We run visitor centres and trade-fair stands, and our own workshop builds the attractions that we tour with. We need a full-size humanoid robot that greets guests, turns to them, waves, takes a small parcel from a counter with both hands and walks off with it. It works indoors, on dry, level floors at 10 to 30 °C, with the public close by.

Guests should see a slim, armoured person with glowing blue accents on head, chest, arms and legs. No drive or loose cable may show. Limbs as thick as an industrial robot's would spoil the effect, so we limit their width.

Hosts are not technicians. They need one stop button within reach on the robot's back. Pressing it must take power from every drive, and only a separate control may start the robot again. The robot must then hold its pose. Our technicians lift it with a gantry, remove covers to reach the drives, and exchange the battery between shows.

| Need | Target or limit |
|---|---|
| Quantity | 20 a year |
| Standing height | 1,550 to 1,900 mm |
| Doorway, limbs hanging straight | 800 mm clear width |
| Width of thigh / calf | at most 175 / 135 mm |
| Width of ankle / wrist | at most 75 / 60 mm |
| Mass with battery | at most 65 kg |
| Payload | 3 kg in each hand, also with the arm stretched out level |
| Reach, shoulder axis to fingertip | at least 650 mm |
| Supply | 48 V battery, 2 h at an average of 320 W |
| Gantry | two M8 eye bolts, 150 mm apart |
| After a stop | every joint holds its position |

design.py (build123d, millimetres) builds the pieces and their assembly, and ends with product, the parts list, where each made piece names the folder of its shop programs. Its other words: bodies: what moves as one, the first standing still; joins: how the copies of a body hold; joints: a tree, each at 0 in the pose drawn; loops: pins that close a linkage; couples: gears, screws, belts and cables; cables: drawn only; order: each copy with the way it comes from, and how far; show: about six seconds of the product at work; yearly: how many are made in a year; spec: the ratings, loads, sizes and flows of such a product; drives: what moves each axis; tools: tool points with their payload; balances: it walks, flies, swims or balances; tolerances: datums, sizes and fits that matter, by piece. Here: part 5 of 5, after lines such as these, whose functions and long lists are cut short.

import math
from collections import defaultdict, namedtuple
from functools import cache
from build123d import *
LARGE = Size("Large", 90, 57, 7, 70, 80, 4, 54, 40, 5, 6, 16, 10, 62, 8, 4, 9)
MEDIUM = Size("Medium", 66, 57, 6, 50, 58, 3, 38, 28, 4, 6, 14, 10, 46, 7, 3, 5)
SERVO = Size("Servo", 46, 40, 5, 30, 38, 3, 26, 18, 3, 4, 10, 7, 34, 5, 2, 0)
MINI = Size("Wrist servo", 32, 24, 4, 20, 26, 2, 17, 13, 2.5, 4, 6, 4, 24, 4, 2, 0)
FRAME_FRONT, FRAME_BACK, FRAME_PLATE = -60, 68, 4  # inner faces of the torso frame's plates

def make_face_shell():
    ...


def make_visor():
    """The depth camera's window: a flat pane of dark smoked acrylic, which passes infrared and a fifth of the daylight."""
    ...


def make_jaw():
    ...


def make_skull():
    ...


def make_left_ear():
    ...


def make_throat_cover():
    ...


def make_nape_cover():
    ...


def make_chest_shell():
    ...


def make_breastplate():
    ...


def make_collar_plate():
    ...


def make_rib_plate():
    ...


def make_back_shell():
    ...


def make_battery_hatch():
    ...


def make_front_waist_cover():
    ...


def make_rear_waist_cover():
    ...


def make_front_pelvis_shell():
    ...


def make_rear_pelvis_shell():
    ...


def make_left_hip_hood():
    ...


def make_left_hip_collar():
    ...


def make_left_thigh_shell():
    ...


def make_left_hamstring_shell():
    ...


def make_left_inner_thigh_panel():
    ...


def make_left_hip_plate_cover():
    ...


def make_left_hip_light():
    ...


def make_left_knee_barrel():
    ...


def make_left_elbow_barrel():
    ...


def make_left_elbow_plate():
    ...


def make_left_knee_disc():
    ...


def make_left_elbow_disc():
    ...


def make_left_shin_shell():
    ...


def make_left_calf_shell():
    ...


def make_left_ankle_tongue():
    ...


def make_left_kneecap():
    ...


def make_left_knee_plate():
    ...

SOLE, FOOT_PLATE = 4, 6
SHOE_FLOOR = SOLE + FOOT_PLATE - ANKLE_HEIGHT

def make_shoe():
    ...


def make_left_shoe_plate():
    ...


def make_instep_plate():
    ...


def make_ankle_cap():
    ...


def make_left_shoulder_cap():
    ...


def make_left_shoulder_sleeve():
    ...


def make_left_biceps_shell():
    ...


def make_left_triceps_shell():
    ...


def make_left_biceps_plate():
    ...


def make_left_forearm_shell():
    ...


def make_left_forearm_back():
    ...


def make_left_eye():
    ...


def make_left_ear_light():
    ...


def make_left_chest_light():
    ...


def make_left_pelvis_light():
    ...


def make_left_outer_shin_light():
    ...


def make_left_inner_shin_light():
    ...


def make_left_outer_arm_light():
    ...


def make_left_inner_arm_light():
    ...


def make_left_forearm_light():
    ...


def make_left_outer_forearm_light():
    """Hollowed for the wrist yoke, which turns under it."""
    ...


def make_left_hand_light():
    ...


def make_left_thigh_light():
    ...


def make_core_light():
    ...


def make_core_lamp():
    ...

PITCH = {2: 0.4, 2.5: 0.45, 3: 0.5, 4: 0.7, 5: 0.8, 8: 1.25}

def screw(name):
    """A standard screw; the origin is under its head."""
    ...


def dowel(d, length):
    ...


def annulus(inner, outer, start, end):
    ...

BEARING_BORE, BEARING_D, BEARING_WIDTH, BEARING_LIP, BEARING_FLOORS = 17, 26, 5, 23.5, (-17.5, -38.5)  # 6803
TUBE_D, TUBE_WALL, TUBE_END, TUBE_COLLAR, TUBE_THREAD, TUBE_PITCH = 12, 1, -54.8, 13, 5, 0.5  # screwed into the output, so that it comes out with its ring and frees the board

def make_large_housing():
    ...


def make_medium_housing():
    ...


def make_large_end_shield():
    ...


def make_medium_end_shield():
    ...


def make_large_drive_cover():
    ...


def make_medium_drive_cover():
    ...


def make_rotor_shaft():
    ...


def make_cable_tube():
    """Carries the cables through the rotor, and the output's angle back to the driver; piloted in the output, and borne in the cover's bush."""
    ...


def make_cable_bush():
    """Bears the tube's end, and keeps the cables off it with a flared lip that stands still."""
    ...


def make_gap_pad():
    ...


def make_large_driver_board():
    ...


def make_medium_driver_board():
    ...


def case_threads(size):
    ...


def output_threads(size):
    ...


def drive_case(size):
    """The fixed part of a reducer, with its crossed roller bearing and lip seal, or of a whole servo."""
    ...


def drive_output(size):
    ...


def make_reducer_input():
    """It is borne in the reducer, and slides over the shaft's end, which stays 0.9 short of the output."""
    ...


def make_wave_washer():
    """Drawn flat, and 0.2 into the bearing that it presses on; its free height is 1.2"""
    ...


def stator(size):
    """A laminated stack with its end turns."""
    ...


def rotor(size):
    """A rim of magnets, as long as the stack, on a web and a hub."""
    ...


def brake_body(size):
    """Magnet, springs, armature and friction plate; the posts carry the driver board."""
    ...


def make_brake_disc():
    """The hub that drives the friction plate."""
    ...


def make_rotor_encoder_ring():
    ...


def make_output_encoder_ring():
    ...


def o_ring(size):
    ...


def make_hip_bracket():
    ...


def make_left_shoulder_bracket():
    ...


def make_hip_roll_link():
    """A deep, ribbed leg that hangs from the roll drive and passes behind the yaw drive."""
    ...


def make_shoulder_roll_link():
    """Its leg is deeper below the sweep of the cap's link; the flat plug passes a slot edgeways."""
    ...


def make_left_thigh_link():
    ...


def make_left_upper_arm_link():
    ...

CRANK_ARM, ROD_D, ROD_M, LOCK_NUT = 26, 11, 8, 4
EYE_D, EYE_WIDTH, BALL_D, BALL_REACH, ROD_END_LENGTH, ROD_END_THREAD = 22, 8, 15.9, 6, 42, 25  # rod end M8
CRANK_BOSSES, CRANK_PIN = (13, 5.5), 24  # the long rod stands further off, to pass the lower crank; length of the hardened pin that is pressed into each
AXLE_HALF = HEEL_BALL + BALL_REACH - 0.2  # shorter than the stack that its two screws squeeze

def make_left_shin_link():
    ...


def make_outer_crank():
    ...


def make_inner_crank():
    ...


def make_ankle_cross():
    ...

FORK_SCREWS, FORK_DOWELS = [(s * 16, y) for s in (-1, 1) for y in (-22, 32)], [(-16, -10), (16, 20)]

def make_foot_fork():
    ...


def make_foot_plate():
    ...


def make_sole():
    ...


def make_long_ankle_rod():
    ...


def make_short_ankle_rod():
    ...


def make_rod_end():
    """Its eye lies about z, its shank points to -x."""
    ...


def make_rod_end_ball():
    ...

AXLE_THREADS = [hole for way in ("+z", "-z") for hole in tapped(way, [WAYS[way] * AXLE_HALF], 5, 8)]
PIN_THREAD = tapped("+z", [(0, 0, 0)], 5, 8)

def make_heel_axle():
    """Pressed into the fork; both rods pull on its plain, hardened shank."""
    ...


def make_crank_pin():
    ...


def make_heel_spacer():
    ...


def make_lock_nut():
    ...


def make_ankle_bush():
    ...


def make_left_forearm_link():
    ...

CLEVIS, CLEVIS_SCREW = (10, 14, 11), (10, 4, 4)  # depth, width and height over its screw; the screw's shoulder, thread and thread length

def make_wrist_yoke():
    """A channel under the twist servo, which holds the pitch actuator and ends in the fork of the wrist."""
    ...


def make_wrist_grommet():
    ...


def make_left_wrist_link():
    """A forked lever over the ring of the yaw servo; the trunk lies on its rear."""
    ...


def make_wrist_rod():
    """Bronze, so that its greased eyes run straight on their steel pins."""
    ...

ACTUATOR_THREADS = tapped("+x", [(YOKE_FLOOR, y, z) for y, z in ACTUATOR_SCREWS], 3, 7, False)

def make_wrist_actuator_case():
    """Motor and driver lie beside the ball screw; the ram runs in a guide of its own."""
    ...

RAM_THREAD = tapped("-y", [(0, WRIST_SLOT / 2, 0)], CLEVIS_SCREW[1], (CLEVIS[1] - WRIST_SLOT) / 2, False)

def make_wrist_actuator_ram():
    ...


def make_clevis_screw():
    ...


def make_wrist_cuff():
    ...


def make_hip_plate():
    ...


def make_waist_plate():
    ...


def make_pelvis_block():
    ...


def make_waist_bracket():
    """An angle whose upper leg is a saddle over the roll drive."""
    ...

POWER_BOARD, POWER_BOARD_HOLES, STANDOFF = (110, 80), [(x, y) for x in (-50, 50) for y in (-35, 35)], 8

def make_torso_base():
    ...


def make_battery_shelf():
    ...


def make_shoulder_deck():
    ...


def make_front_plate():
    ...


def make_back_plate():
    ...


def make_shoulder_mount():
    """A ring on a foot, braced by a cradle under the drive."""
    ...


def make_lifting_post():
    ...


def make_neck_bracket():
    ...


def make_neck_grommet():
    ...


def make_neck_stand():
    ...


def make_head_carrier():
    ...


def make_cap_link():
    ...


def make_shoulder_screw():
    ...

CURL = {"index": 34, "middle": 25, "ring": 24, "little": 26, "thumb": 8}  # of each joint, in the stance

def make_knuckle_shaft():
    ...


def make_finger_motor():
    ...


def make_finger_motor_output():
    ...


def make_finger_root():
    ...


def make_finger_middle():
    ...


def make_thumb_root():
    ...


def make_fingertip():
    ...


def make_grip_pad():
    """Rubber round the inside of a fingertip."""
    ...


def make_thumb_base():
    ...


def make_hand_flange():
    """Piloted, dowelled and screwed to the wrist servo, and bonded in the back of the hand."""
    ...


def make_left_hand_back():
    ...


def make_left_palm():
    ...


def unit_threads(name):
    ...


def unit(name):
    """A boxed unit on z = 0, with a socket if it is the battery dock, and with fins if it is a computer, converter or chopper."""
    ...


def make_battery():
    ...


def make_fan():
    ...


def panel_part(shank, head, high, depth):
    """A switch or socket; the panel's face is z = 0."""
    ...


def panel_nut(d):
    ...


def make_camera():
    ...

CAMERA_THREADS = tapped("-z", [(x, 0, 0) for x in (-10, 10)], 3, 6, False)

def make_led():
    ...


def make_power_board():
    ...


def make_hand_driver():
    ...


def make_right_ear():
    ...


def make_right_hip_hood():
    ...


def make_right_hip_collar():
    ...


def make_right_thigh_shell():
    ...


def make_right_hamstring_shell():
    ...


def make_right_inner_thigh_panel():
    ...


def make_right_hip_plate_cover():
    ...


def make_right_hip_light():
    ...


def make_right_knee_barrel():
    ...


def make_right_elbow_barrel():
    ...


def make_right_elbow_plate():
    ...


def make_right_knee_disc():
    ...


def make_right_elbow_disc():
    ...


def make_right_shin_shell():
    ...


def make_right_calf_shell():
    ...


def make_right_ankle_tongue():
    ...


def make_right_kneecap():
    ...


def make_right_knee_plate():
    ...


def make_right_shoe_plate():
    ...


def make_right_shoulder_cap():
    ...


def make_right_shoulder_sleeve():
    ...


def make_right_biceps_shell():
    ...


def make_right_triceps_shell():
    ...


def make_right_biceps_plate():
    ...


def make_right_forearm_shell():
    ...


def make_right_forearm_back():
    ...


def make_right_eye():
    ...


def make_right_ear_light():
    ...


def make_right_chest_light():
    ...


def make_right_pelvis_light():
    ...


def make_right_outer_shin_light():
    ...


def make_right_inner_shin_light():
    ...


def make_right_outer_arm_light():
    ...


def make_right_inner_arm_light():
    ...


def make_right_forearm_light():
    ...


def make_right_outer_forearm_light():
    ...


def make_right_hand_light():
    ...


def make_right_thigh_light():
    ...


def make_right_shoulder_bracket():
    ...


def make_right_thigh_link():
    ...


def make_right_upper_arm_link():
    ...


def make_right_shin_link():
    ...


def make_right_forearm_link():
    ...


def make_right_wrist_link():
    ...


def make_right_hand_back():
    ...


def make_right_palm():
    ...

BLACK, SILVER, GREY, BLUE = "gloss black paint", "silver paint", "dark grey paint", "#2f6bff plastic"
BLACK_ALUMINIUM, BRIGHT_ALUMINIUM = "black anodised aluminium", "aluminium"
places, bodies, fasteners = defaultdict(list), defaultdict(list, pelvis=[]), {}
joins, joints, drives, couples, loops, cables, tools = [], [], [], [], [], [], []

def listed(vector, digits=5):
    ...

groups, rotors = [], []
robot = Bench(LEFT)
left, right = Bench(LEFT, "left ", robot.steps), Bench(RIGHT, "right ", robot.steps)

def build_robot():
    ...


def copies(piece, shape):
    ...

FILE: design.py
def made(material, finish, *names, **more):
    """Pieces of one material and finish; a name with * is made for the left and for the right."""
    names = [own for name in names for own in ([hand + " " + name[1:] for hand in ("Left", "Right")] if name.startswith("*") else [name])]
    return {name: {"folder": name.lower().replace(" ", "_"), "material": material, "finish": finish, **more} for name in names}


def bought(name, grams, finish, material, holes=()):
    threads = [{"male": False, "d": hole.d, "pitch": PITCH[hole.d], "from": listed(hole.mouth.position), "to": listed((hole.mouth * Pos(0, 0, -hole.depth)).position)} for hole in holes]
    return {"bought": name, "grams": grams, "finish": finish, "material": material} | ({"threads": threads} if threads else {})


def threaded(male, d, pitch, start, end):
    return {"male": male, "d": d, "pitch": pitch, "from": [0, 0, start], "to": [0, 0, end]}


def module_units(size, reducer, motor, brake, grams):
    output = bought(reducer, grams[1], "steel", "steel", output_threads(size))
    output["threads"].append(threaded(False, TUBE_D, TUBE_PITCH, 0, TUBE_THREAD))
    return {f"{size.name} reducer": bought(reducer, grams[0], "steel", "steel", case_threads(size)), f"{size.name} reducer output": output,
            f"{size.name} reducer input": bought(reducer, 12, "steel", "steel"),
            f"{size.name} stator": bought(motor, grams[2], "copper", "steel"), f"{size.name} rotor": bought(motor, grams[3], "steel", "steel"),
            f"{size.name} brake": bought(brake, grams[4], "blackened steel", "steel"), f"{size.name} brake disc": bought(brake, 14, "steel", "steel"),
            f"{size.name} O-ring": {"bought": f"ORING {size.d - 18}x1"}}


def servo_units(size, name, grams):
    return {f"{size.name} case": bought(name, grams[0], BLACK_ALUMINIUM, "aluminium", case_threads(size)), f"{size.name} output": bought(name, grams[1], "steel", "steel", output_threads(size))}


def panel_units(piece, name, grams, finish, d, pitch):
    return {piece: bought(name, grams, finish, "plastic") | {"threads": [threaded(True, d, pitch, 0, -9)]},
            piece + " nut": bought(f"panel nut M{d}x{pitch}", d / 8, "brass", "brass") | {"threads": [threaded(False, d, pitch, 0, 2.5)]}}


build_robot()

if __name__ == "__main__":
    assembly = Compound(children=[
        *copies("Pelvis block", make_pelvis_block()),  # Pelvis block
        *copies("Pin 6x14", dowel(6, 14)),  # Pin 6x14

        *copies("Inertial unit", unit("Inertial unit")),  # Inertial unit
        *copies("Cap screw M3x16", screw("ISO4762 M3x16")),  # Cap screw M3x16
        *copies("Hip plate", make_hip_plate()),  # Hip plate
        *copies("Large housing", make_large_housing()),  # Large housing
        *copies("Bearing outer ring", annulus(20.3, BEARING_D, 0, BEARING_WIDTH)),  # Bearing outer ring
        *copies("Bearing inner ring", annulus(BEARING_BORE, 19.9, 0, BEARING_WIDTH)),  # Bearing inner ring
        *copies("Large stator", stator(LARGE)),  # Large stator
        *copies("Rotor shaft", make_rotor_shaft()),  # Rotor shaft
        *copies("Large rotor", rotor(LARGE)),  # Large rotor
        *copies("Wave washer", make_wave_washer()),  # Wave washer
        *copies("Large end shield", make_large_end_shield()),  # Large end shield
        *copies("Large brake", brake_body(LARGE)),  # Large brake
        *copies("Large brake disc", make_brake_disc()),  # Large brake disc
        *copies("Rotor encoder ring", make_rotor_encoder_ring()),  # Rotor encoder ring
        *copies("Large driver board", make_large_driver_board()),  # Large driver board
        *copies("Cap screw M2x14", screw("ISO4762 M2x14")),  # Cap screw M2x14
        *copies("Large O-ring", o_ring(LARGE)),  # Large O-ring
        *copies("Large reducer", drive_case(LARGE)),  # Large reducer
        *copies("Large reducer output", drive_output(LARGE)),  # Large reducer output
        *copies("Large reducer input", make_reducer_input()),  # Large reducer input
        *copies("Cable tube", make_cable_tube()),  # Cable tube
        *copies("Output encoder ring", make_output_encoder_ring()),  # Output encoder ring
        *copies("Large drive cover", make_large_drive_cover()),  # Large drive cover
        *copies("Cable bush", make_cable_bush()),  # Cable bush
        *copies("Gap pad", make_gap_pad()),  # Gap pad
        *copies("Cap screw M3x35", screw("ISO4762 M3x35")),  # Cap screw M3x35
        *copies("Cap screw M4x10", screw("ISO4762 M4x10")),  # Cap screw M4x10
        *copies("Cap screw M4x12", screw("ISO4762 M4x12")),  # Cap screw M4x12
        *copies("Cap screw M4x14", screw("ISO4762 M4x14")),  # Cap screw M4x14
        *copies("Waist plate", make_waist_plate()),  # Waist plate
        *copies("Cap screw M5x16", screw("ISO4762 M5x16")),  # Cap screw M5x16
        *copies("Torso base", make_torso_base()),  # Torso base
        *copies("Waist bracket", make_waist_bracket()),  # Waist bracket
        *copies("Cap screw M5x12", screw("ISO4762 M5x12")),  # Cap screw M5x12
        *copies("Front waist cover", make_front_waist_cover()),  # Front waist cover
        *copies("Rear waist cover", make_rear_waist_cover()),  # Rear waist cover
        *copies("Button screw M3x8", screw("ISO7380 M3x8")),  # Button screw M3x8
        *copies("Tapping screw 2.9x13", screw("TAPPING 2.9x13")),  # Tapping screw 2.9x13
        *copies("Front pelvis shell", make_front_pelvis_shell()),  # Front pelvis shell
        *copies("Left pelvis light", make_left_pelvis_light()),  # Left pelvis light
        *copies("Blue LED", make_led()),  # Blue LED
        *copies("Right pelvis light", make_right_pelvis_light()),  # Right pelvis light
        *copies("Rear pelvis shell", make_rear_pelvis_shell()),  # Rear pelvis shell
        *copies("Hip bracket", make_hip_bracket()),  # Hip bracket
        *copies("Hip roll link", make_hip_roll_link()),  # Hip roll link
        *copies("Left hip hood", make_left_hip_hood()),  # Left hip hood
        *copies("Left hip collar", make_left_hip_collar()),  # Left hip collar
        *copies("Button screw M3x6", screw("ISO7380 M3x6")),  # Button screw M3x6
        *copies("Left thigh link", make_left_thigh_link()),  # Left thigh link
        *copies("Cap screw M5x25", screw("ISO4762 M5x25")),  # Cap screw M5x25
        *copies("Left shin link", make_left_shin_link()),  # Left shin link
        *copies("Medium housing", make_medium_housing()),  # Medium housing
        *copies("Medium stator", stator(MEDIUM)),  # Medium stator
        *copies("Medium rotor", rotor(MEDIUM)),  # Medium rotor
        *copies("Medium end shield", make_medium_end_shield()),  # Medium end shield
        *copies("Medium brake", brake_body(MEDIUM)),  # Medium brake
        *copies("Medium brake disc", make_brake_disc()),  # Medium brake disc
        *copies("Medium driver board", make_medium_driver_board()),  # Medium driver board
        *copies("Medium O-ring", o_ring(MEDIUM)),  # Medium O-ring
        *copies("Medium reducer", drive_case(MEDIUM)),  # Medium reducer
        *copies("Medium reducer output", drive_output(MEDIUM)),  # Medium reducer output
        *copies("Medium reducer input", make_reducer_input()),  # Medium reducer input
        *copies("Medium drive cover", make_medium_drive_cover()),  # Medium drive cover
        *copies("Cap screw M3x8", screw("ISO4762 M3x8")),  # Cap screw M3x8
        *copies("Outer crank", make_outer_crank()),  # Outer crank
        *copies("Crank pin", make_crank_pin()),  # Crank pin
        *copies("Inner crank", make_inner_crank()),  # Inner crank
        *copies("Ankle bush", make_ankle_bush()),  # Ankle bush
        *copies("Ankle cross", make_ankle_cross()),  # Ankle cross
        *copies("Pin 8x36", dowel(8, 36)),  # Pin 8x36
        *copies("Foot fork", make_foot_fork()),  # Foot fork
        *copies("Pin 5x14", dowel(5, 14)),  # Pin 5x14
        *copies("Pin 8x18", dowel(8, 18)),  # Pin 8x18
        *copies("Heel axle", make_heel_axle()),  # Heel axle
        *copies("Heel spacer", make_heel_spacer()),  # Heel spacer
        *copies("Long ankle rod", make_long_ankle_rod()),  # Long ankle rod
        *copies("Lock nut", make_lock_nut()),  # Lock nut
        *copies("Rod end", make_rod_end()),  # Rod end
        *copies("Rod end ball", make_rod_end_ball()),  # Rod end ball
        *copies("Button screw M5x6", screw("ISO7380 M5x6")),  # Button screw M5x6
        *copies("Short ankle rod", make_short_ankle_rod()),  # Short ankle rod
        *copies("Ankle cap", make_ankle_cap()),  # Ankle cap
        *copies("Shoe", make_shoe()),  # Shoe
        *copies("Left shoe plate", make_left_shoe_plate()),  # Left shoe plate
        *copies("Right shoe plate", make_right_shoe_plate()),  # Right shoe plate
        *copies("Instep plate", make_instep_plate()),  # Instep plate
        *copies("Foot plate", make_foot_plate()),  # Foot plate
        *copies("Button screw M5x14", screw("ISO7380 M5x14")),  # Button screw M5x14
        *copies("Sole", make_sole()),  # Sole
        *copies("Left knee barrel", make_left_knee_barrel()),  # Left knee barrel
        *copies("Left knee disc", make_left_knee_disc()),  # Left knee disc
        *copies("Left inner thigh panel", make_left_inner_thigh_panel()),  # Left inner thigh panel
        *copies("Left hip plate cover", make_left_hip_plate_cover()),  # Left hip plate cover
        *copies("Left hip light", make_left_hip_light()),  # Left hip light
        *copies("Left thigh shell", make_left_thigh_shell()),  # Left thigh shell
        *copies("Left thigh light", make_left_thigh_light()),  # Left thigh light
        *copies("Left hamstring shell", make_left_hamstring_shell()),  # Left hamstring shell
        *copies("Left shin shell", make_left_shin_shell()),  # Left shin shell
        *copies("Left ankle tongue", make_left_ankle_tongue()),  # Left ankle tongue
        *copies("Left outer shin light", make_left_outer_shin_light()),  # Left outer shin light
        *copies("Left inner shin light", make_left_inner_shin_light()),  # Left inner shin light
        *copies("Left kneecap", make_left_kneecap()),  # Left kneecap
        *copies("Left knee plate", make_left_knee_plate()),  # Left knee plate
        *copies("Left calf shell", make_left_calf_shell()),  # Left calf shell
        *copies("Right hip hood", make_right_hip_hood()),  # Right hip hood
        *copies("Right hip collar", make_right_hip_collar()),  # Right hip collar
        *copies("Right thigh link", make_right_thigh_link()),  # Right thigh link
        *copies("Right shin link", make_right_shin_link()),  # Right shin link
        *copies("Right knee barrel", make_right_knee_barrel()),  # Right knee barrel
        *copies("Right knee disc", make_right_knee_disc()),  # Right knee disc
        *copies("Right inner thigh panel", make_right_inner_thigh_panel()),  # Right inner thigh panel
        *copies("Right hip plate cover", make_right_hip_plate_cover()),  # Right hip plate cover
        *copies("Right hip light", make_right_hip_light()),  # Right hip light
        *copies("Right thigh shell", make_right_thigh_shell()),  # Right thigh shell
        *copies("Right thigh light", make_right_thigh_light()),  # Right thigh light
        *copies("Right hamstring shell", make_right_hamstring_shell()),  # Right hamstring shell
        *copies("Right shin shell", make_right_shin_shell()),  # Right shin shell
        *copies("Right ankle tongue", make_right_ankle_tongue()),  # Right ankle tongue
        *copies("Right outer shin light", make_right_outer_shin_light()),  # Right outer shin light
        *copies("Right inner shin light", make_right_inner_shin_light()),  # Right inner shin light
        *copies("Right kneecap", make_right_kneecap()),  # Right kneecap
        *copies("Right knee plate", make_right_knee_plate()),  # Right knee plate
        *copies("Right calf shell", make_right_calf_shell()),  # Right calf shell
        *copies("Front plate", make_front_plate()),  # Front plate
        *copies("Standoff", annulus(3, 4.2, 0, STANDOFF + FRAME_PLATE)),  # Standoff
        *copies("Battery dock", unit("Battery dock")),  # Battery dock
        *copies("Cap screw M3x10", screw("ISO4762 M3x10")),  # Cap screw M3x10
        *copies("Power board", make_power_board()),  # Power board
        *copies("Motion computer", unit("Motion computer")),  # Motion computer
        *copies("Contactor", unit("Contactor")),  # Contactor
        *copies("Safety relay", unit("Safety relay")),  # Safety relay
        *copies("Brake chopper", unit("Brake chopper")),  # Brake chopper
        *copies("Battery shelf", make_battery_shelf()),  # Battery shelf
        *copies("Shoulder deck", make_shoulder_deck()),  # Shoulder deck
        *copies("Perception computer", unit("Perception computer")),  # Perception computer
        *copies("Cap screw M3x18", screw("ISO4762 M3x18")),  # Cap screw M3x18
        *copies("Converter", unit("Converter")),  # Converter
        *copies("Shoulder mount", make_shoulder_mount()),  # Shoulder mount
        *copies("Lifting post", make_lifting_post()),  # Lifting post
        *copies("Button screw M8x25", screw("ISO7380 M8x25")),  # Button screw M8x25
        *copies("Neck stand", make_neck_stand()),  # Neck stand
        *copies("Servo case", drive_case(SERVO)),  # Servo case
        *copies("Servo output", drive_output(SERVO)),  # Servo output
        *copies("Cap screw M4x16", screw("ISO4762 M4x16")),  # Cap screw M4x16
        *copies("Back plate", make_back_plate()),  # Back plate
        *copies("Fan", make_fan()),  # Fan
        *copies("Cap screw M3x14", screw("ISO4762 M3x14")),  # Cap screw M3x14
        *copies("Neck bracket", make_neck_bracket()),  # Neck bracket
        *copies("Neck grommet", make_neck_grommet()),  # Neck grommet
        *copies("Head carrier", make_head_carrier()),  # Head carrier
        *copies("Depth camera", make_camera()),  # Depth camera
        *copies("Speaker", annulus(6, 28, 0, 6)),  # Speaker
        *copies("Head controller", unit("Head controller")),  # Head controller
        *copies("Throat cover", make_throat_cover()),  # Throat cover
        *copies("Nape cover", make_nape_cover()),  # Nape cover
        *copies("Face shell", make_face_shell()),  # Face shell
        *copies("Skull", make_skull()),  # Skull
        *copies("Jaw", make_jaw()),  # Jaw
        *copies("Visor", make_visor()),  # Visor
        *copies("Left eye", make_left_eye()),  # Left eye
        *copies("Left ear", make_left_ear()),  # Left ear
        *copies("Left ear light", make_left_ear_light()),  # Left ear light
        *copies("Right eye", make_right_eye()),  # Right eye
        *copies("Right ear", make_right_ear()),  # Right ear
        *copies("Right ear light", make_right_ear_light()),  # Right ear light
        *copies("Chest shell", make_chest_shell()),  # Chest shell
        *copies("Rib plate", make_rib_plate()),  # Rib plate
        *copies("Breastplate", make_breastplate()),  # Breastplate
        *copies("Collar plate", make_collar_plate()),  # Collar plate
        *copies("Left chest light", make_left_chest_light()),  # Left chest light
        *copies("Right chest light", make_right_chest_light()),  # Right chest light
        *copies("Core light", make_core_light()),  # Core light
        *copies("Core lamp", make_core_lamp()),  # Core lamp
        *copies("Back shell", make_back_shell()),  # Back shell
        *copies("Stop button", panel_part(16, 30, 14, 28)),  # Stop button
        *copies("Stop button nut", panel_nut(16)),  # Stop button nut
        *copies("Main switch", panel_part(7, 12, 6, 19)),  # Main switch
        *copies("Main switch nut", panel_nut(7)),  # Main switch nut
        *copies("Charge socket", panel_part(12, 16, 5, 18)),  # Charge socket
        *copies("Charge socket nut", panel_nut(12)),  # Charge socket nut
        *copies("Reset button", panel_part(7, 12, 6, 19)),  # Reset button
        *copies("Reset button nut", panel_nut(7)),  # Reset button nut
        *copies("Battery", make_battery()),  # Battery
        *copies("Cap screw M4x8", screw("ISO4762 M4x8")),  # Cap screw M4x8
        *copies("Battery hatch", make_battery_hatch()),  # Battery hatch
        *copies("Left shoulder bracket", make_left_shoulder_bracket()),  # Left shoulder bracket
        *copies("Shoulder roll link", make_shoulder_roll_link()),  # Shoulder roll link
        *copies("Left shoulder sleeve", make_left_shoulder_sleeve()),  # Left shoulder sleeve
        *copies("Left upper arm link", make_left_upper_arm_link()),  # Left upper arm link
        *copies("Cap screw M4x20", screw("ISO4762 M4x20")),  # Cap screw M4x20
        *copies("Wrist yoke", make_wrist_yoke()),  # Wrist yoke
        *copies("Wrist bush", make_ankle_bush()),  # Wrist bush
        *copies("Wrist grommet", make_wrist_grommet()),  # Wrist grommet
        *copies("Wrist rod", make_wrist_rod()),  # Wrist rod
        *copies("Pin 8x30", dowel(8, 30)),  # Pin 8x30
        *copies("Wrist actuator case", make_wrist_actuator_case()),  # Wrist actuator case
        *copies("Wrist actuator ram", make_wrist_actuator_ram()),  # Wrist actuator ram
        *copies("Clevis screw", make_clevis_screw()),  # Clevis screw
        *copies("Wrist servo case", drive_case(MINI)),  # Wrist servo case
        *copies("Wrist servo output", drive_output(MINI)),  # Wrist servo output
        *copies("Cap screw M2x6", screw("ISO4762 M2x6")),  # Cap screw M2x6
        *copies("Left wrist link", make_left_wrist_link()),  # Left wrist link
        *copies("Wrist cuff", make_wrist_cuff()),  # Wrist cuff
        *copies("Left forearm link", make_left_forearm_link()),  # Left forearm link
        *copies("Cap screw M3x12", screw("ISO4762 M3x12")),  # Cap screw M3x12
        *copies("Left hand back", make_left_hand_back()),  # Left hand back
        *copies("Left hand light", make_left_hand_light()),  # Left hand light
        *copies("Hand flange", make_hand_flange()),  # Hand flange
        *copies("Finger motor", make_finger_motor()),  # Finger motor
        *copies("Finger motor output", make_finger_motor_output()),  # Finger motor output
        *copies("Finger root", make_finger_root()),  # Finger root
        *copies("Finger middle", make_finger_middle()),  # Finger middle
        *copies("Pin 2x12", dowel(2, 12)),  # Pin 2x12
        *copies("Fingertip", make_fingertip()),  # Fingertip
        *copies("Grip pad", make_grip_pad()),  # Grip pad
        *copies("Knuckle shaft", make_knuckle_shaft()),  # Knuckle shaft
        *copies("Hand driver", make_hand_driver()),  # Hand driver
        *copies("Left palm", make_left_palm()),  # Left palm
        *copies("Tapping screw 2.2x9.5", screw("TAPPING 2.2x9.5")),  # Tapping screw 2.2x9.5
        *copies("Thumb base", make_thumb_base()),  # Thumb base
        *copies("Thumb root", make_thumb_root()),  # Thumb root
        *copies("Cap screw M2.5x10", screw("ISO4762 M2.5x10")),  # Cap screw M2.5x10
        *copies("Left elbow barrel", make_left_elbow_barrel()),  # Left elbow barrel
        *copies("Left elbow disc", make_left_elbow_disc()),  # Left elbow disc
        *copies("Left elbow plate", make_left_elbow_plate()),  # Left elbow plate
        *copies("Left biceps shell", make_left_biceps_shell()),  # Left biceps shell
        *copies("Left outer arm light", make_left_outer_arm_light()),  # Left outer arm light
        *copies("Left inner arm light", make_left_inner_arm_light()),  # Left inner arm light
        *copies("Left biceps plate", make_left_biceps_plate()),  # Left biceps plate
        *copies("Left triceps shell", make_left_triceps_shell()),  # Left triceps shell
        *copies("Left forearm shell", make_left_forearm_shell()),  # Left forearm shell
        *copies("Left forearm light", make_left_forearm_light()),  # Left forearm light
        *copies("Left outer forearm light", make_left_outer_forearm_light()),  # Left outer forearm light
        *copies("Left forearm back", make_left_forearm_back()),  # Left forearm back
        *copies("Cap link", make_cap_link()),  # Cap link
        *copies("Shoulder screw", make_shoulder_screw()),  # Shoulder screw
        *copies("Left shoulder cap", make_left_shoulder_cap()),  # Left shoulder cap
        *copies("Pin 4x50", dowel(4, 50)),  # Pin 4x50
        *copies("Pin 4x10", dowel(4, 10)),  # Pin 4x10
        *copies("Right shoulder bracket", make_right_shoulder_bracket()),  # Right shoulder bracket
        *copies("Right shoulder sleeve", make_right_shoulder_sleeve()),  # Right shoulder sleeve
        *copies("Right upper arm link", make_right_upper_arm_link()),  # Right upper arm link
        *copies("Right wrist link", make_right_wrist_link()),  # Right wrist link
        *copies("Right forearm link", make_right_forearm_link()),  # Right forearm link
        *copies("Right hand back", make_right_hand_back()),  # Right hand back
        *copies("Right hand light", make_right_hand_light()),  # Right hand light
        *copies("Right palm", make_right_palm()),  # Right palm
        *copies("Right elbow barrel", make_right_elbow_barrel()),  # Right elbow barrel
        *copies("Right elbow disc", make_right_elbow_disc()),  # Right elbow disc
        *copies("Right elbow plate", make_right_elbow_plate()),  # Right elbow plate
        *copies("Right biceps shell", make_right_biceps_shell()),  # Right biceps shell
        *copies("Right outer arm light", make_right_outer_arm_light()),  # Right outer arm light
        *copies("Right inner arm light", make_right_inner_arm_light()),  # Right inner arm light
        *copies("Right biceps plate", make_right_biceps_plate()),  # Right biceps plate
        *copies("Right triceps shell", make_right_triceps_shell()),  # Right triceps shell
        *copies("Right forearm shell", make_right_forearm_shell()),  # Right forearm shell
        *copies("Right forearm light", make_right_forearm_light()),  # Right forearm light
        *copies("Right outer forearm light", make_right_outer_forearm_light()),  # Right outer forearm light
        *copies("Right forearm back", make_right_forearm_back()),  # Right forearm back
        *copies("Right shoulder cap", make_right_shoulder_cap()),  # Right shoulder cap
    ])

FINGER_MOTOR, ROD_END = "micro gear motor 12 V 3 W, self-locking, with position sensor", "high-misalignment rod end M8, bore 8, 22 degrees"
ROTOR_BEARING = "ball bearing 6803 C3, 17 x 26 x 5"  # both rings of the front one are pressed, which takes up the larger clearance
WRIST_ACTUATOR = "ball screw linear servo actuator 48 V 60 W, 450 N rated, 900 N peak, stroke 32, 120 mm/s, with absolute encoder, CAN"
pieces = {
    **made("PA12", BLACK, "Face shell", "Skull", "Chest shell", "Breastplate", "Collar plate", "Back shell", "Battery hatch", "Front waist cover", "Rear waist cover", "Front pelvis shell",
           "Rear pelvis shell", "*hip hood", "*hip collar", "*hip plate cover", "*inner thigh panel", "*knee barrel", "*knee disc", "*knee plate", "*ankle tongue", "Ankle cap", "Shoe",
           "*shoulder sleeve", "*biceps shell", "*triceps shell", "*elbow barrel"),
    **made("PA12", SILVER, "Jaw", "Rib plate", "*kneecap", "*shoe plate", "*biceps plate", "*elbow plate", "*elbow disc", "Wrist cuff", "*hand back", "*palm",
           "Finger root", "Finger middle", "Fingertip", "Thumb root", "Thumb base"),
    **made("PA12", SILVER, "*thigh shell", "*hamstring shell", "*shin shell", "*calf shell", "*shoulder cap", "*forearm shell", "*forearm back", inside=BLACK),
    **made("PA12", GREY, "Throat cover", "Nape cover", "*ear", "Instep plate"),
    **made("PA12", "black plastic", "Neck stand", "Head carrier"),
    **made("resin", BLUE, "*eye", "*ear light", "*chest light", "Core light", "Core lamp", "*pelvis light", "*hip light", "*outer shin light", "*inner shin light", "*outer arm light",
           "*inner arm light", "*forearm light", "*outer forearm light", "*hand light", "*thigh light"),
    **made("acrylic", "black plastic", "Visor"),
    **made("aluminium 7075-T6", BLACK_ALUMINIUM, "Pelvis block", "Hip plate", "Waist plate", "Waist bracket", "Hip bracket", "Hip roll link", "*thigh link", "*shin link", "Foot fork",
           "Shoulder roll link", "*upper arm link", "*forearm link", "Neck bracket", "Lifting post"),
    **made("aluminium 7075-T6", BRIGHT_ALUMINIUM, "Shoulder mount", "*shoulder bracket", "Wrist yoke", "*wrist link", "Foot plate"),
    **made("aluminium 6061-T6", BLACK_ALUMINIUM, "Torso base", "Battery shelf", "Shoulder deck", "Front plate", "Back plate",
           *[f"{size.name} {part}" for size in (LARGE, MEDIUM) for part in ("housing", "end shield", "drive cover")]),
    **made("aluminium 6061-T6", BRIGHT_ALUMINIUM, "Cable tube", threads=[threaded(True, TUBE_D, TUBE_PITCH, TUBE_THREAD, 0)]),
    **made("aluminium 6061-T6", BRIGHT_ALUMINIUM, "Cap link", "Hand flange"),
    **made("phosphor bronze", "bronze", "Wrist rod"),
    **made("acetal (POM)", "black plastic", "Cable bush"),
    **made("alloy steel 42CrMo4", "blackened steel", "Rotor shaft", "Ankle cross", "Outer crank", "Inner crank", "Long ankle rod", "Short ankle rod"),
    **made("rubber", "black rubber", "Sole"),
    **made("FR4", "black", "Large driver board", "Medium driver board", "Power board"),
    **module_units(LARGE, "compound planetary reducer 100:1 with crossed roller output bearing and lip seal, 140 N m", "frameless brushless motor 76 mm, 48 V 540 W, with thermistor and 2 mm leads",
                   "flat spring-applied brake 68 mm, 1 N m, 24 V 8 W to lift, 7 V 0.7 W to hold", (570, 195, 278, 110, 125)),
    **module_units(MEDIUM, "strain wave reducer 100:1 with crossed roller output bearing and lip seal, 70 N m", "frameless brushless motor 52 mm, 48 V 260 W, with thermistor and 1.5 mm leads",
                   "flat spring-applied brake 46 mm, 0.45 N m, 24 V 8 W to lift, 7 V 0.7 W to hold", (310, 88, 110, 55, 42)),
    **servo_units(SERVO, "hollow-shaft servo actuator 48 V 80 W, 12 N m, CAN, with crossed roller output bearing and a lamp output", (245, 35)),
    **servo_units(MINI, "servo actuator with slip ring 48 V 20 W, 4 N m, CAN", (95, 15)),
    "Wrist actuator case": bought(WRIST_ACTUATOR, 210, BLACK_ALUMINIUM, "aluminium", ACTUATOR_THREADS), "Wrist actuator ram": bought(WRIST_ACTUATOR, 30, "steel", "steel", RAM_THREAD),
    "Clevis screw": bought("shoulder screw 5 x 10, M4", 3, "steel", "steel") | {"threads": [threaded(True, CLEVIS_SCREW[1], PITCH[CLEVIS_SCREW[1]], 0, -CLEVIS_SCREW[2])]},
    **{ring: bought(ROTOR_BEARING, grams, "steel", "steel") for ring, grams in (("Bearing outer ring", 8), ("Bearing inner ring", 3.3))},
    "Gap pad": bought("self-adhesive thermal gap pad 25 x 5 x 4, 5 W/mK", 1.5, "grey rubber", "silicone"),
    "Wave washer": bought("wave washer 22 x 25.7 x 0.2, free height 1.2, 20 N", 0.3, "steel", "spring steel") | {"flexible": True},
    "Rotor encoder ring": bought("axial nonius encoder ring 29 mm, 32/31 pole pairs of 1.28 mm, bore 16", 4, "blackened steel", "steel"),
    "Output encoder ring": bought("axial nonius encoder ring 29 mm, 32/31 pole pairs of 1.28 mm, bore 12", 4, "blackened steel", "steel"),
    "Finger motor": bought(FINGER_MOTOR, 16, "blackened steel", "steel"), "Finger motor output": bought(FINGER_MOTOR, 1, "steel", "steel"),
    "Grip pad": bought("self-adhesive grip pad, silicone 1 mm, 40 Shore A", 0.2, "grey rubber", "silicone"),
    "Knuckle shaft": bought("square drive shaft 4 x 4 x 16, drawn steel C45", 2, "steel", "steel"),
    "Rod end": bought(ROD_END, 26, "steel", "steel")
    | {"threads": [{"male": True, "d": ROD_M, "pitch": PITCH[ROD_M], "from": [ROD_END_THREAD - ROD_END_LENGTH, 0, 0], "to": [-ROD_END_LENGTH, 0, 0]}]},
    "Rod end ball": bought(ROD_END, 10, "steel", "steel"),
    "Lock nut": {"bought": f"ISO4035 M{ROD_M}"},
    "Heel axle": bought(f"hardened precision shaft 8 m6 x {2 * AXLE_HALF:g}, both ends tapped M5", 14, "steel", "steel", AXLE_THREADS),
    "Crank pin": bought(f"hardened pull dowel ISO 8735 8 m6 x {CRANK_PIN}, tapped M5", 8, "steel", "steel", PIN_THREAD),
    "Heel spacer": bought("hardened spacer 8 x 9.5 x 2", 0.3, "steel", "steel"),
    **{bush: bought("flanged plain bush 8 x 10 x 8", 2, "bronze", "bronze") for bush in ("Ankle bush", "Wrist bush")},
    "Wrist grommet": bought("nylon cable bush 5 x 7 x 7", 0.2, "black plastic", "PA6"),
    "Neck grommet": bought("nylon cable bush 7 x 10 x 3", 0.2, "black plastic", "PA6"),
    "Shoulder screw": bought("shoulder screw 4 x 3.2, M3", 1.5, "steel", "steel") | {"threads": [{"male": True, "d": 3, "pitch": PITCH[3], "from": [0, 0, 0], "to": [0, 0, -5]}]},
    "Standoff": {"bought": f"STANDOFF M3x{STANDOFF + FRAME_PLATE}"},  # self-clinching; its knurled head is not drawn
    "Blue LED": {"bought": "LED 3", "finish": BLUE},
    "Battery": bought("lithium-ion pack 48 V 14 Ah with handle, 60 A fuse, protection board, thermistor and on/off input", 4400, BLACK_ALUMINIUM, "aluminium"),
    "Battery dock": bought("floating blind-mate battery connector 60 V 60 A", 45, "black plastic", "plastic", unit_threads("Battery dock")),
    "Inertial unit": bought("inertial measurement unit 48 V 0.5 W, CAN", 14, BRIGHT_ALUMINIUM, "aluminium"),
    "Motion computer": bought("motion computer 12 V 20 W with six CAN FD ports and two I/O lines", 190, BLACK_ALUMINIUM, "aluminium", unit_threads("Motion computer")),
    "Perception computer": bought("perception computer 12 V 25 W", 240, BLACK_ALUMINIUM, "aluminium", unit_threads("Perception computer")),
    "Converter": bought("DC converter 48 V to 24, 12 and 5 V, 200 W", 190, BRIGHT_ALUMINIUM, "aluminium", unit_threads("Converter")),
    "Contactor": bought("contactor 48 V 100 A with mirror contact, coil 24 V 2 W", 140, "black plastic", "plastic", unit_threads("Contactor")),
    "Safety relay": bought("safety relay 24 V 2 W, two channels, cross-fault detection, monitored reset, three contacts 6 A", 170, "yellow plastic", "plastic", unit_threads("Safety relay")),
    "Brake chopper": bought("brake chopper 56.5 V with 2.2 ohm resistor, takes 1400 J in a second", 260, BLACK_ALUMINIUM, "aluminium", unit_threads("Brake chopper")),
    "Fan": bought("fan 40 mm 12 V 1 W", 15, "black plastic", "plastic"),
    "Hand driver": bought("six-channel brushed motor driver 48 V to 12 V 1 A, CAN", 6, "black plastic", "plastic"),
    "Head controller": bought("sound and lamp controller 48 V 5 W, CAN", 10, "black plastic", "plastic"),
    "Depth camera": bought("time-of-flight depth and colour camera, 0.3 to 6 m, 5 V 4 W", 75, BLACK_ALUMINIUM, "aluminium", CAMERA_THREADS),
    "Speaker": bought("speaker 28 mm, 8 ohm 2 W", 9, "black plastic", "plastic"),
    **panel_units("Stop button", "two-channel stop button, 24 V 3 A", 28, "red plastic", 16, 1),
    **panel_units("Main switch", "latching push switch, 24 V 1 A", 5, "black plastic", 7, 0.75),
    **panel_units("Reset button", "push button, 24 V 1 A", 5, "blue plastic", 7, 0.75),
    **panel_units("Charge socket", "keyed charge socket, 60 V 10 A", 10, "black plastic", 12, 1),
    **{piece: {"bought": name} for name, piece in fasteners.items()},
    **{piece: {"bought": "ISO2338 " + piece.split()[1]} for piece in places if piece.startswith("Pin ")},
    **{f"Pin 8x{length}": bought(f"hardened dowel pin ISO 8734 8 m6 x {length}", grams, "steel", "steel") for length, grams in ((18, 7), (36, 14))},  # the ankle's pivots
}


def on_both(pose):
    return {side + joint: angle for joint, angle in pose.items() for side in ("left ", "right ")}


def grip(side, angle):
    return {f"{side} {finger}": angle for finger in CURL}


SHOW = [
    {"light": True, "seconds": 0.5},
    {"move": {"neck yaw": -30, "waist yaw": -15, "right shoulder pitch": -45, "right shoulder roll": 35, "right shoulder twist": 30, "right elbow": 90, "right forearm twist": 50,
              **grip("right", -8)}, "seconds": 1.4},
    {"move": {"right shoulder twist": -10, "right wrist pitch": 25, "right wrist yaw": 20, "waist roll": 5}, "seconds": 0.7},
    {"move": {"neck yaw": 0, "neck pitch": 20, "waist yaw": 0, "waist roll": 0, **on_both({"shoulder pitch": -40, "shoulder roll": 0, "shoulder twist": -14, "elbow": 50, "forearm twist": 10,
                                                                                         "wrist pitch": -15, "wrist yaw": 0, "thumb swing": 20})}, "seconds": 1.4},
    {"move": {**grip("left", 30), **grip("right", 30), **on_both({"elbow": 70})}, "seconds": 0.7},
    {"move": {"neck pitch": 0, "left hip pitch": -45, "left hip roll": -4, "left hip yaw": -12, "left knee": 70, "left ankle pitch": -20, "left ankle roll": -5}, "seconds": 1},
    {"move": {"left hip pitch": 0, "left hip roll": 0, "left hip yaw": 0, "left knee": 0, "left ankle pitch": 0, "left ankle roll": 0}, "seconds": 0.7},
    {"move": {"right hip pitch": -45, "right hip roll": -4, "right hip yaw": -12, "right knee": 70, "right ankle pitch": -20, "right ankle roll": -5}, "seconds": 1},
    {"move": {"right hip pitch": 0, "right hip roll": 0, "right hip yaw": 0, "right knee": 0, "right ankle pitch": 0, "right ankle roll": 0}, "seconds": 0.7},
]

product = {
    "name": "Full-size humanoid robot",
    "yearly": 20,
    "pieces": pieces,
    "bodies": dict(bodies),
    # Screws in metal are set with threadlocker, which no join names
    "joins": joins,
    # Ranges are those of each drive, and for ankle roll those of its rod ends. The armour meets sooner at some ends, and there the controller stops: the leg 90 forward (more with the knees apart) and 20 inward,
    #   the arm against the chest, the chin 26 down, the toes 38 up on a foot that is rolled right over, the fingertips on the palm
    "joints": joints,
    "loops": loops,
    "couples": couples,
    # Each ankle axis is listed with one calf motor, and rated for both, which work it together
    "drives": drives,
    "tools": tools,
    "balances": True,
    # Rails: 48 V from the battery (14 Ah, 60 A fuse) through its dock to the power board, in 6 mm2. Through two contactors in series it feeds the bus, with a fuse for each limb
    #   (legs 20 A, waist 15 A, arms 10 A, neck 3 A) and for the brake chopper (20 A), which burns what the drives give back above 56.5 V. Ahead of the contactors it feeds the
    #   pre-charge (2 A) and the converter (5 A), which gives 24 V 2 A (safety relay, coils), 12 V 8 A (computers, fans) and 5 V 3 A (chest lights).
    # Motor, thermistor, brake and both encoders of each of the 22 modules: its own driver board. The large one gives a phase 12.4 A, or 24 A for a second, the medium one 6 and 13.5 A;
    #   both chop the brake's supply. A leg's drives share 960 W, and twice that for a recovery step; an arm's share 480 W.
    # Trunks carry 48 V and a CAN pair of their own from board to board through the hollow shafts: each leg (1.5 mm2, XT30); waist yaw and roll (1 mm2, XT30); each arm (2 x 0.35 mm2
    #   a pole); neck and head controller (0.35 mm2). Where a trunk gets thinner, the driver has a fuse: 10 A to calves and inertial unit, 4 A to forearm, wrist and hand (0.35 mm2).
    #   Each lead is soldered to the driver that it leaves, and is threaded with its contacts crimped; they then latch into the housing, or the XT30 is soldered on.
    #   Plugs, ties and the 120 ohm ends are not drawn
    # Servos of neck, forearms and wrists, and the wrists' linear actuators, have their drivers inside, and pass the trunk on. Finger motors and hand light: the hand driver, at the trunk's end.
    # Stop button: each of its two contacts lies in one channel of the safety relay, which feeds each contactor's coil by a contact of its own. The drives lose power and the modules'
    #   brakes close, while the computers stay on; neck and wrists have no brakes, and sink. Only the reset button starts it again, and only if both mirror contacts have closed.
    # Main switch: the battery's on/off input, through the dock. Charge socket: the battery's protection board, through the dock.
    # Fans and chest lights: power board. Forearm lights: the forearm's servo. Speaker, eyes and ear lights: head controller. Other lights: the nearest driver.
    # Camera: perception computer, by one shielded lead with a crimped plug; the computers are linked by Ethernet.
    "cables": cables,
    "order": groups + robot.steps,
    "show": SHOW,
    # The foot's two dowels go in together only if their holes are placed so closely
    "tolerances": {piece: {"features": [{"at": [x, y, z], "size": "H7", "position": zone} for x, y in FORK_DOWELS]}
                   for piece, z, zone in (("Foot fork", SHOE_FLOOR + 4, 0.03), ("Foot plate", FOOT_PLATE / 2, 0.05))},
    "spec": {"grams": 55000, "volts": 48, "watts": 320, "run_hours": 2},
}
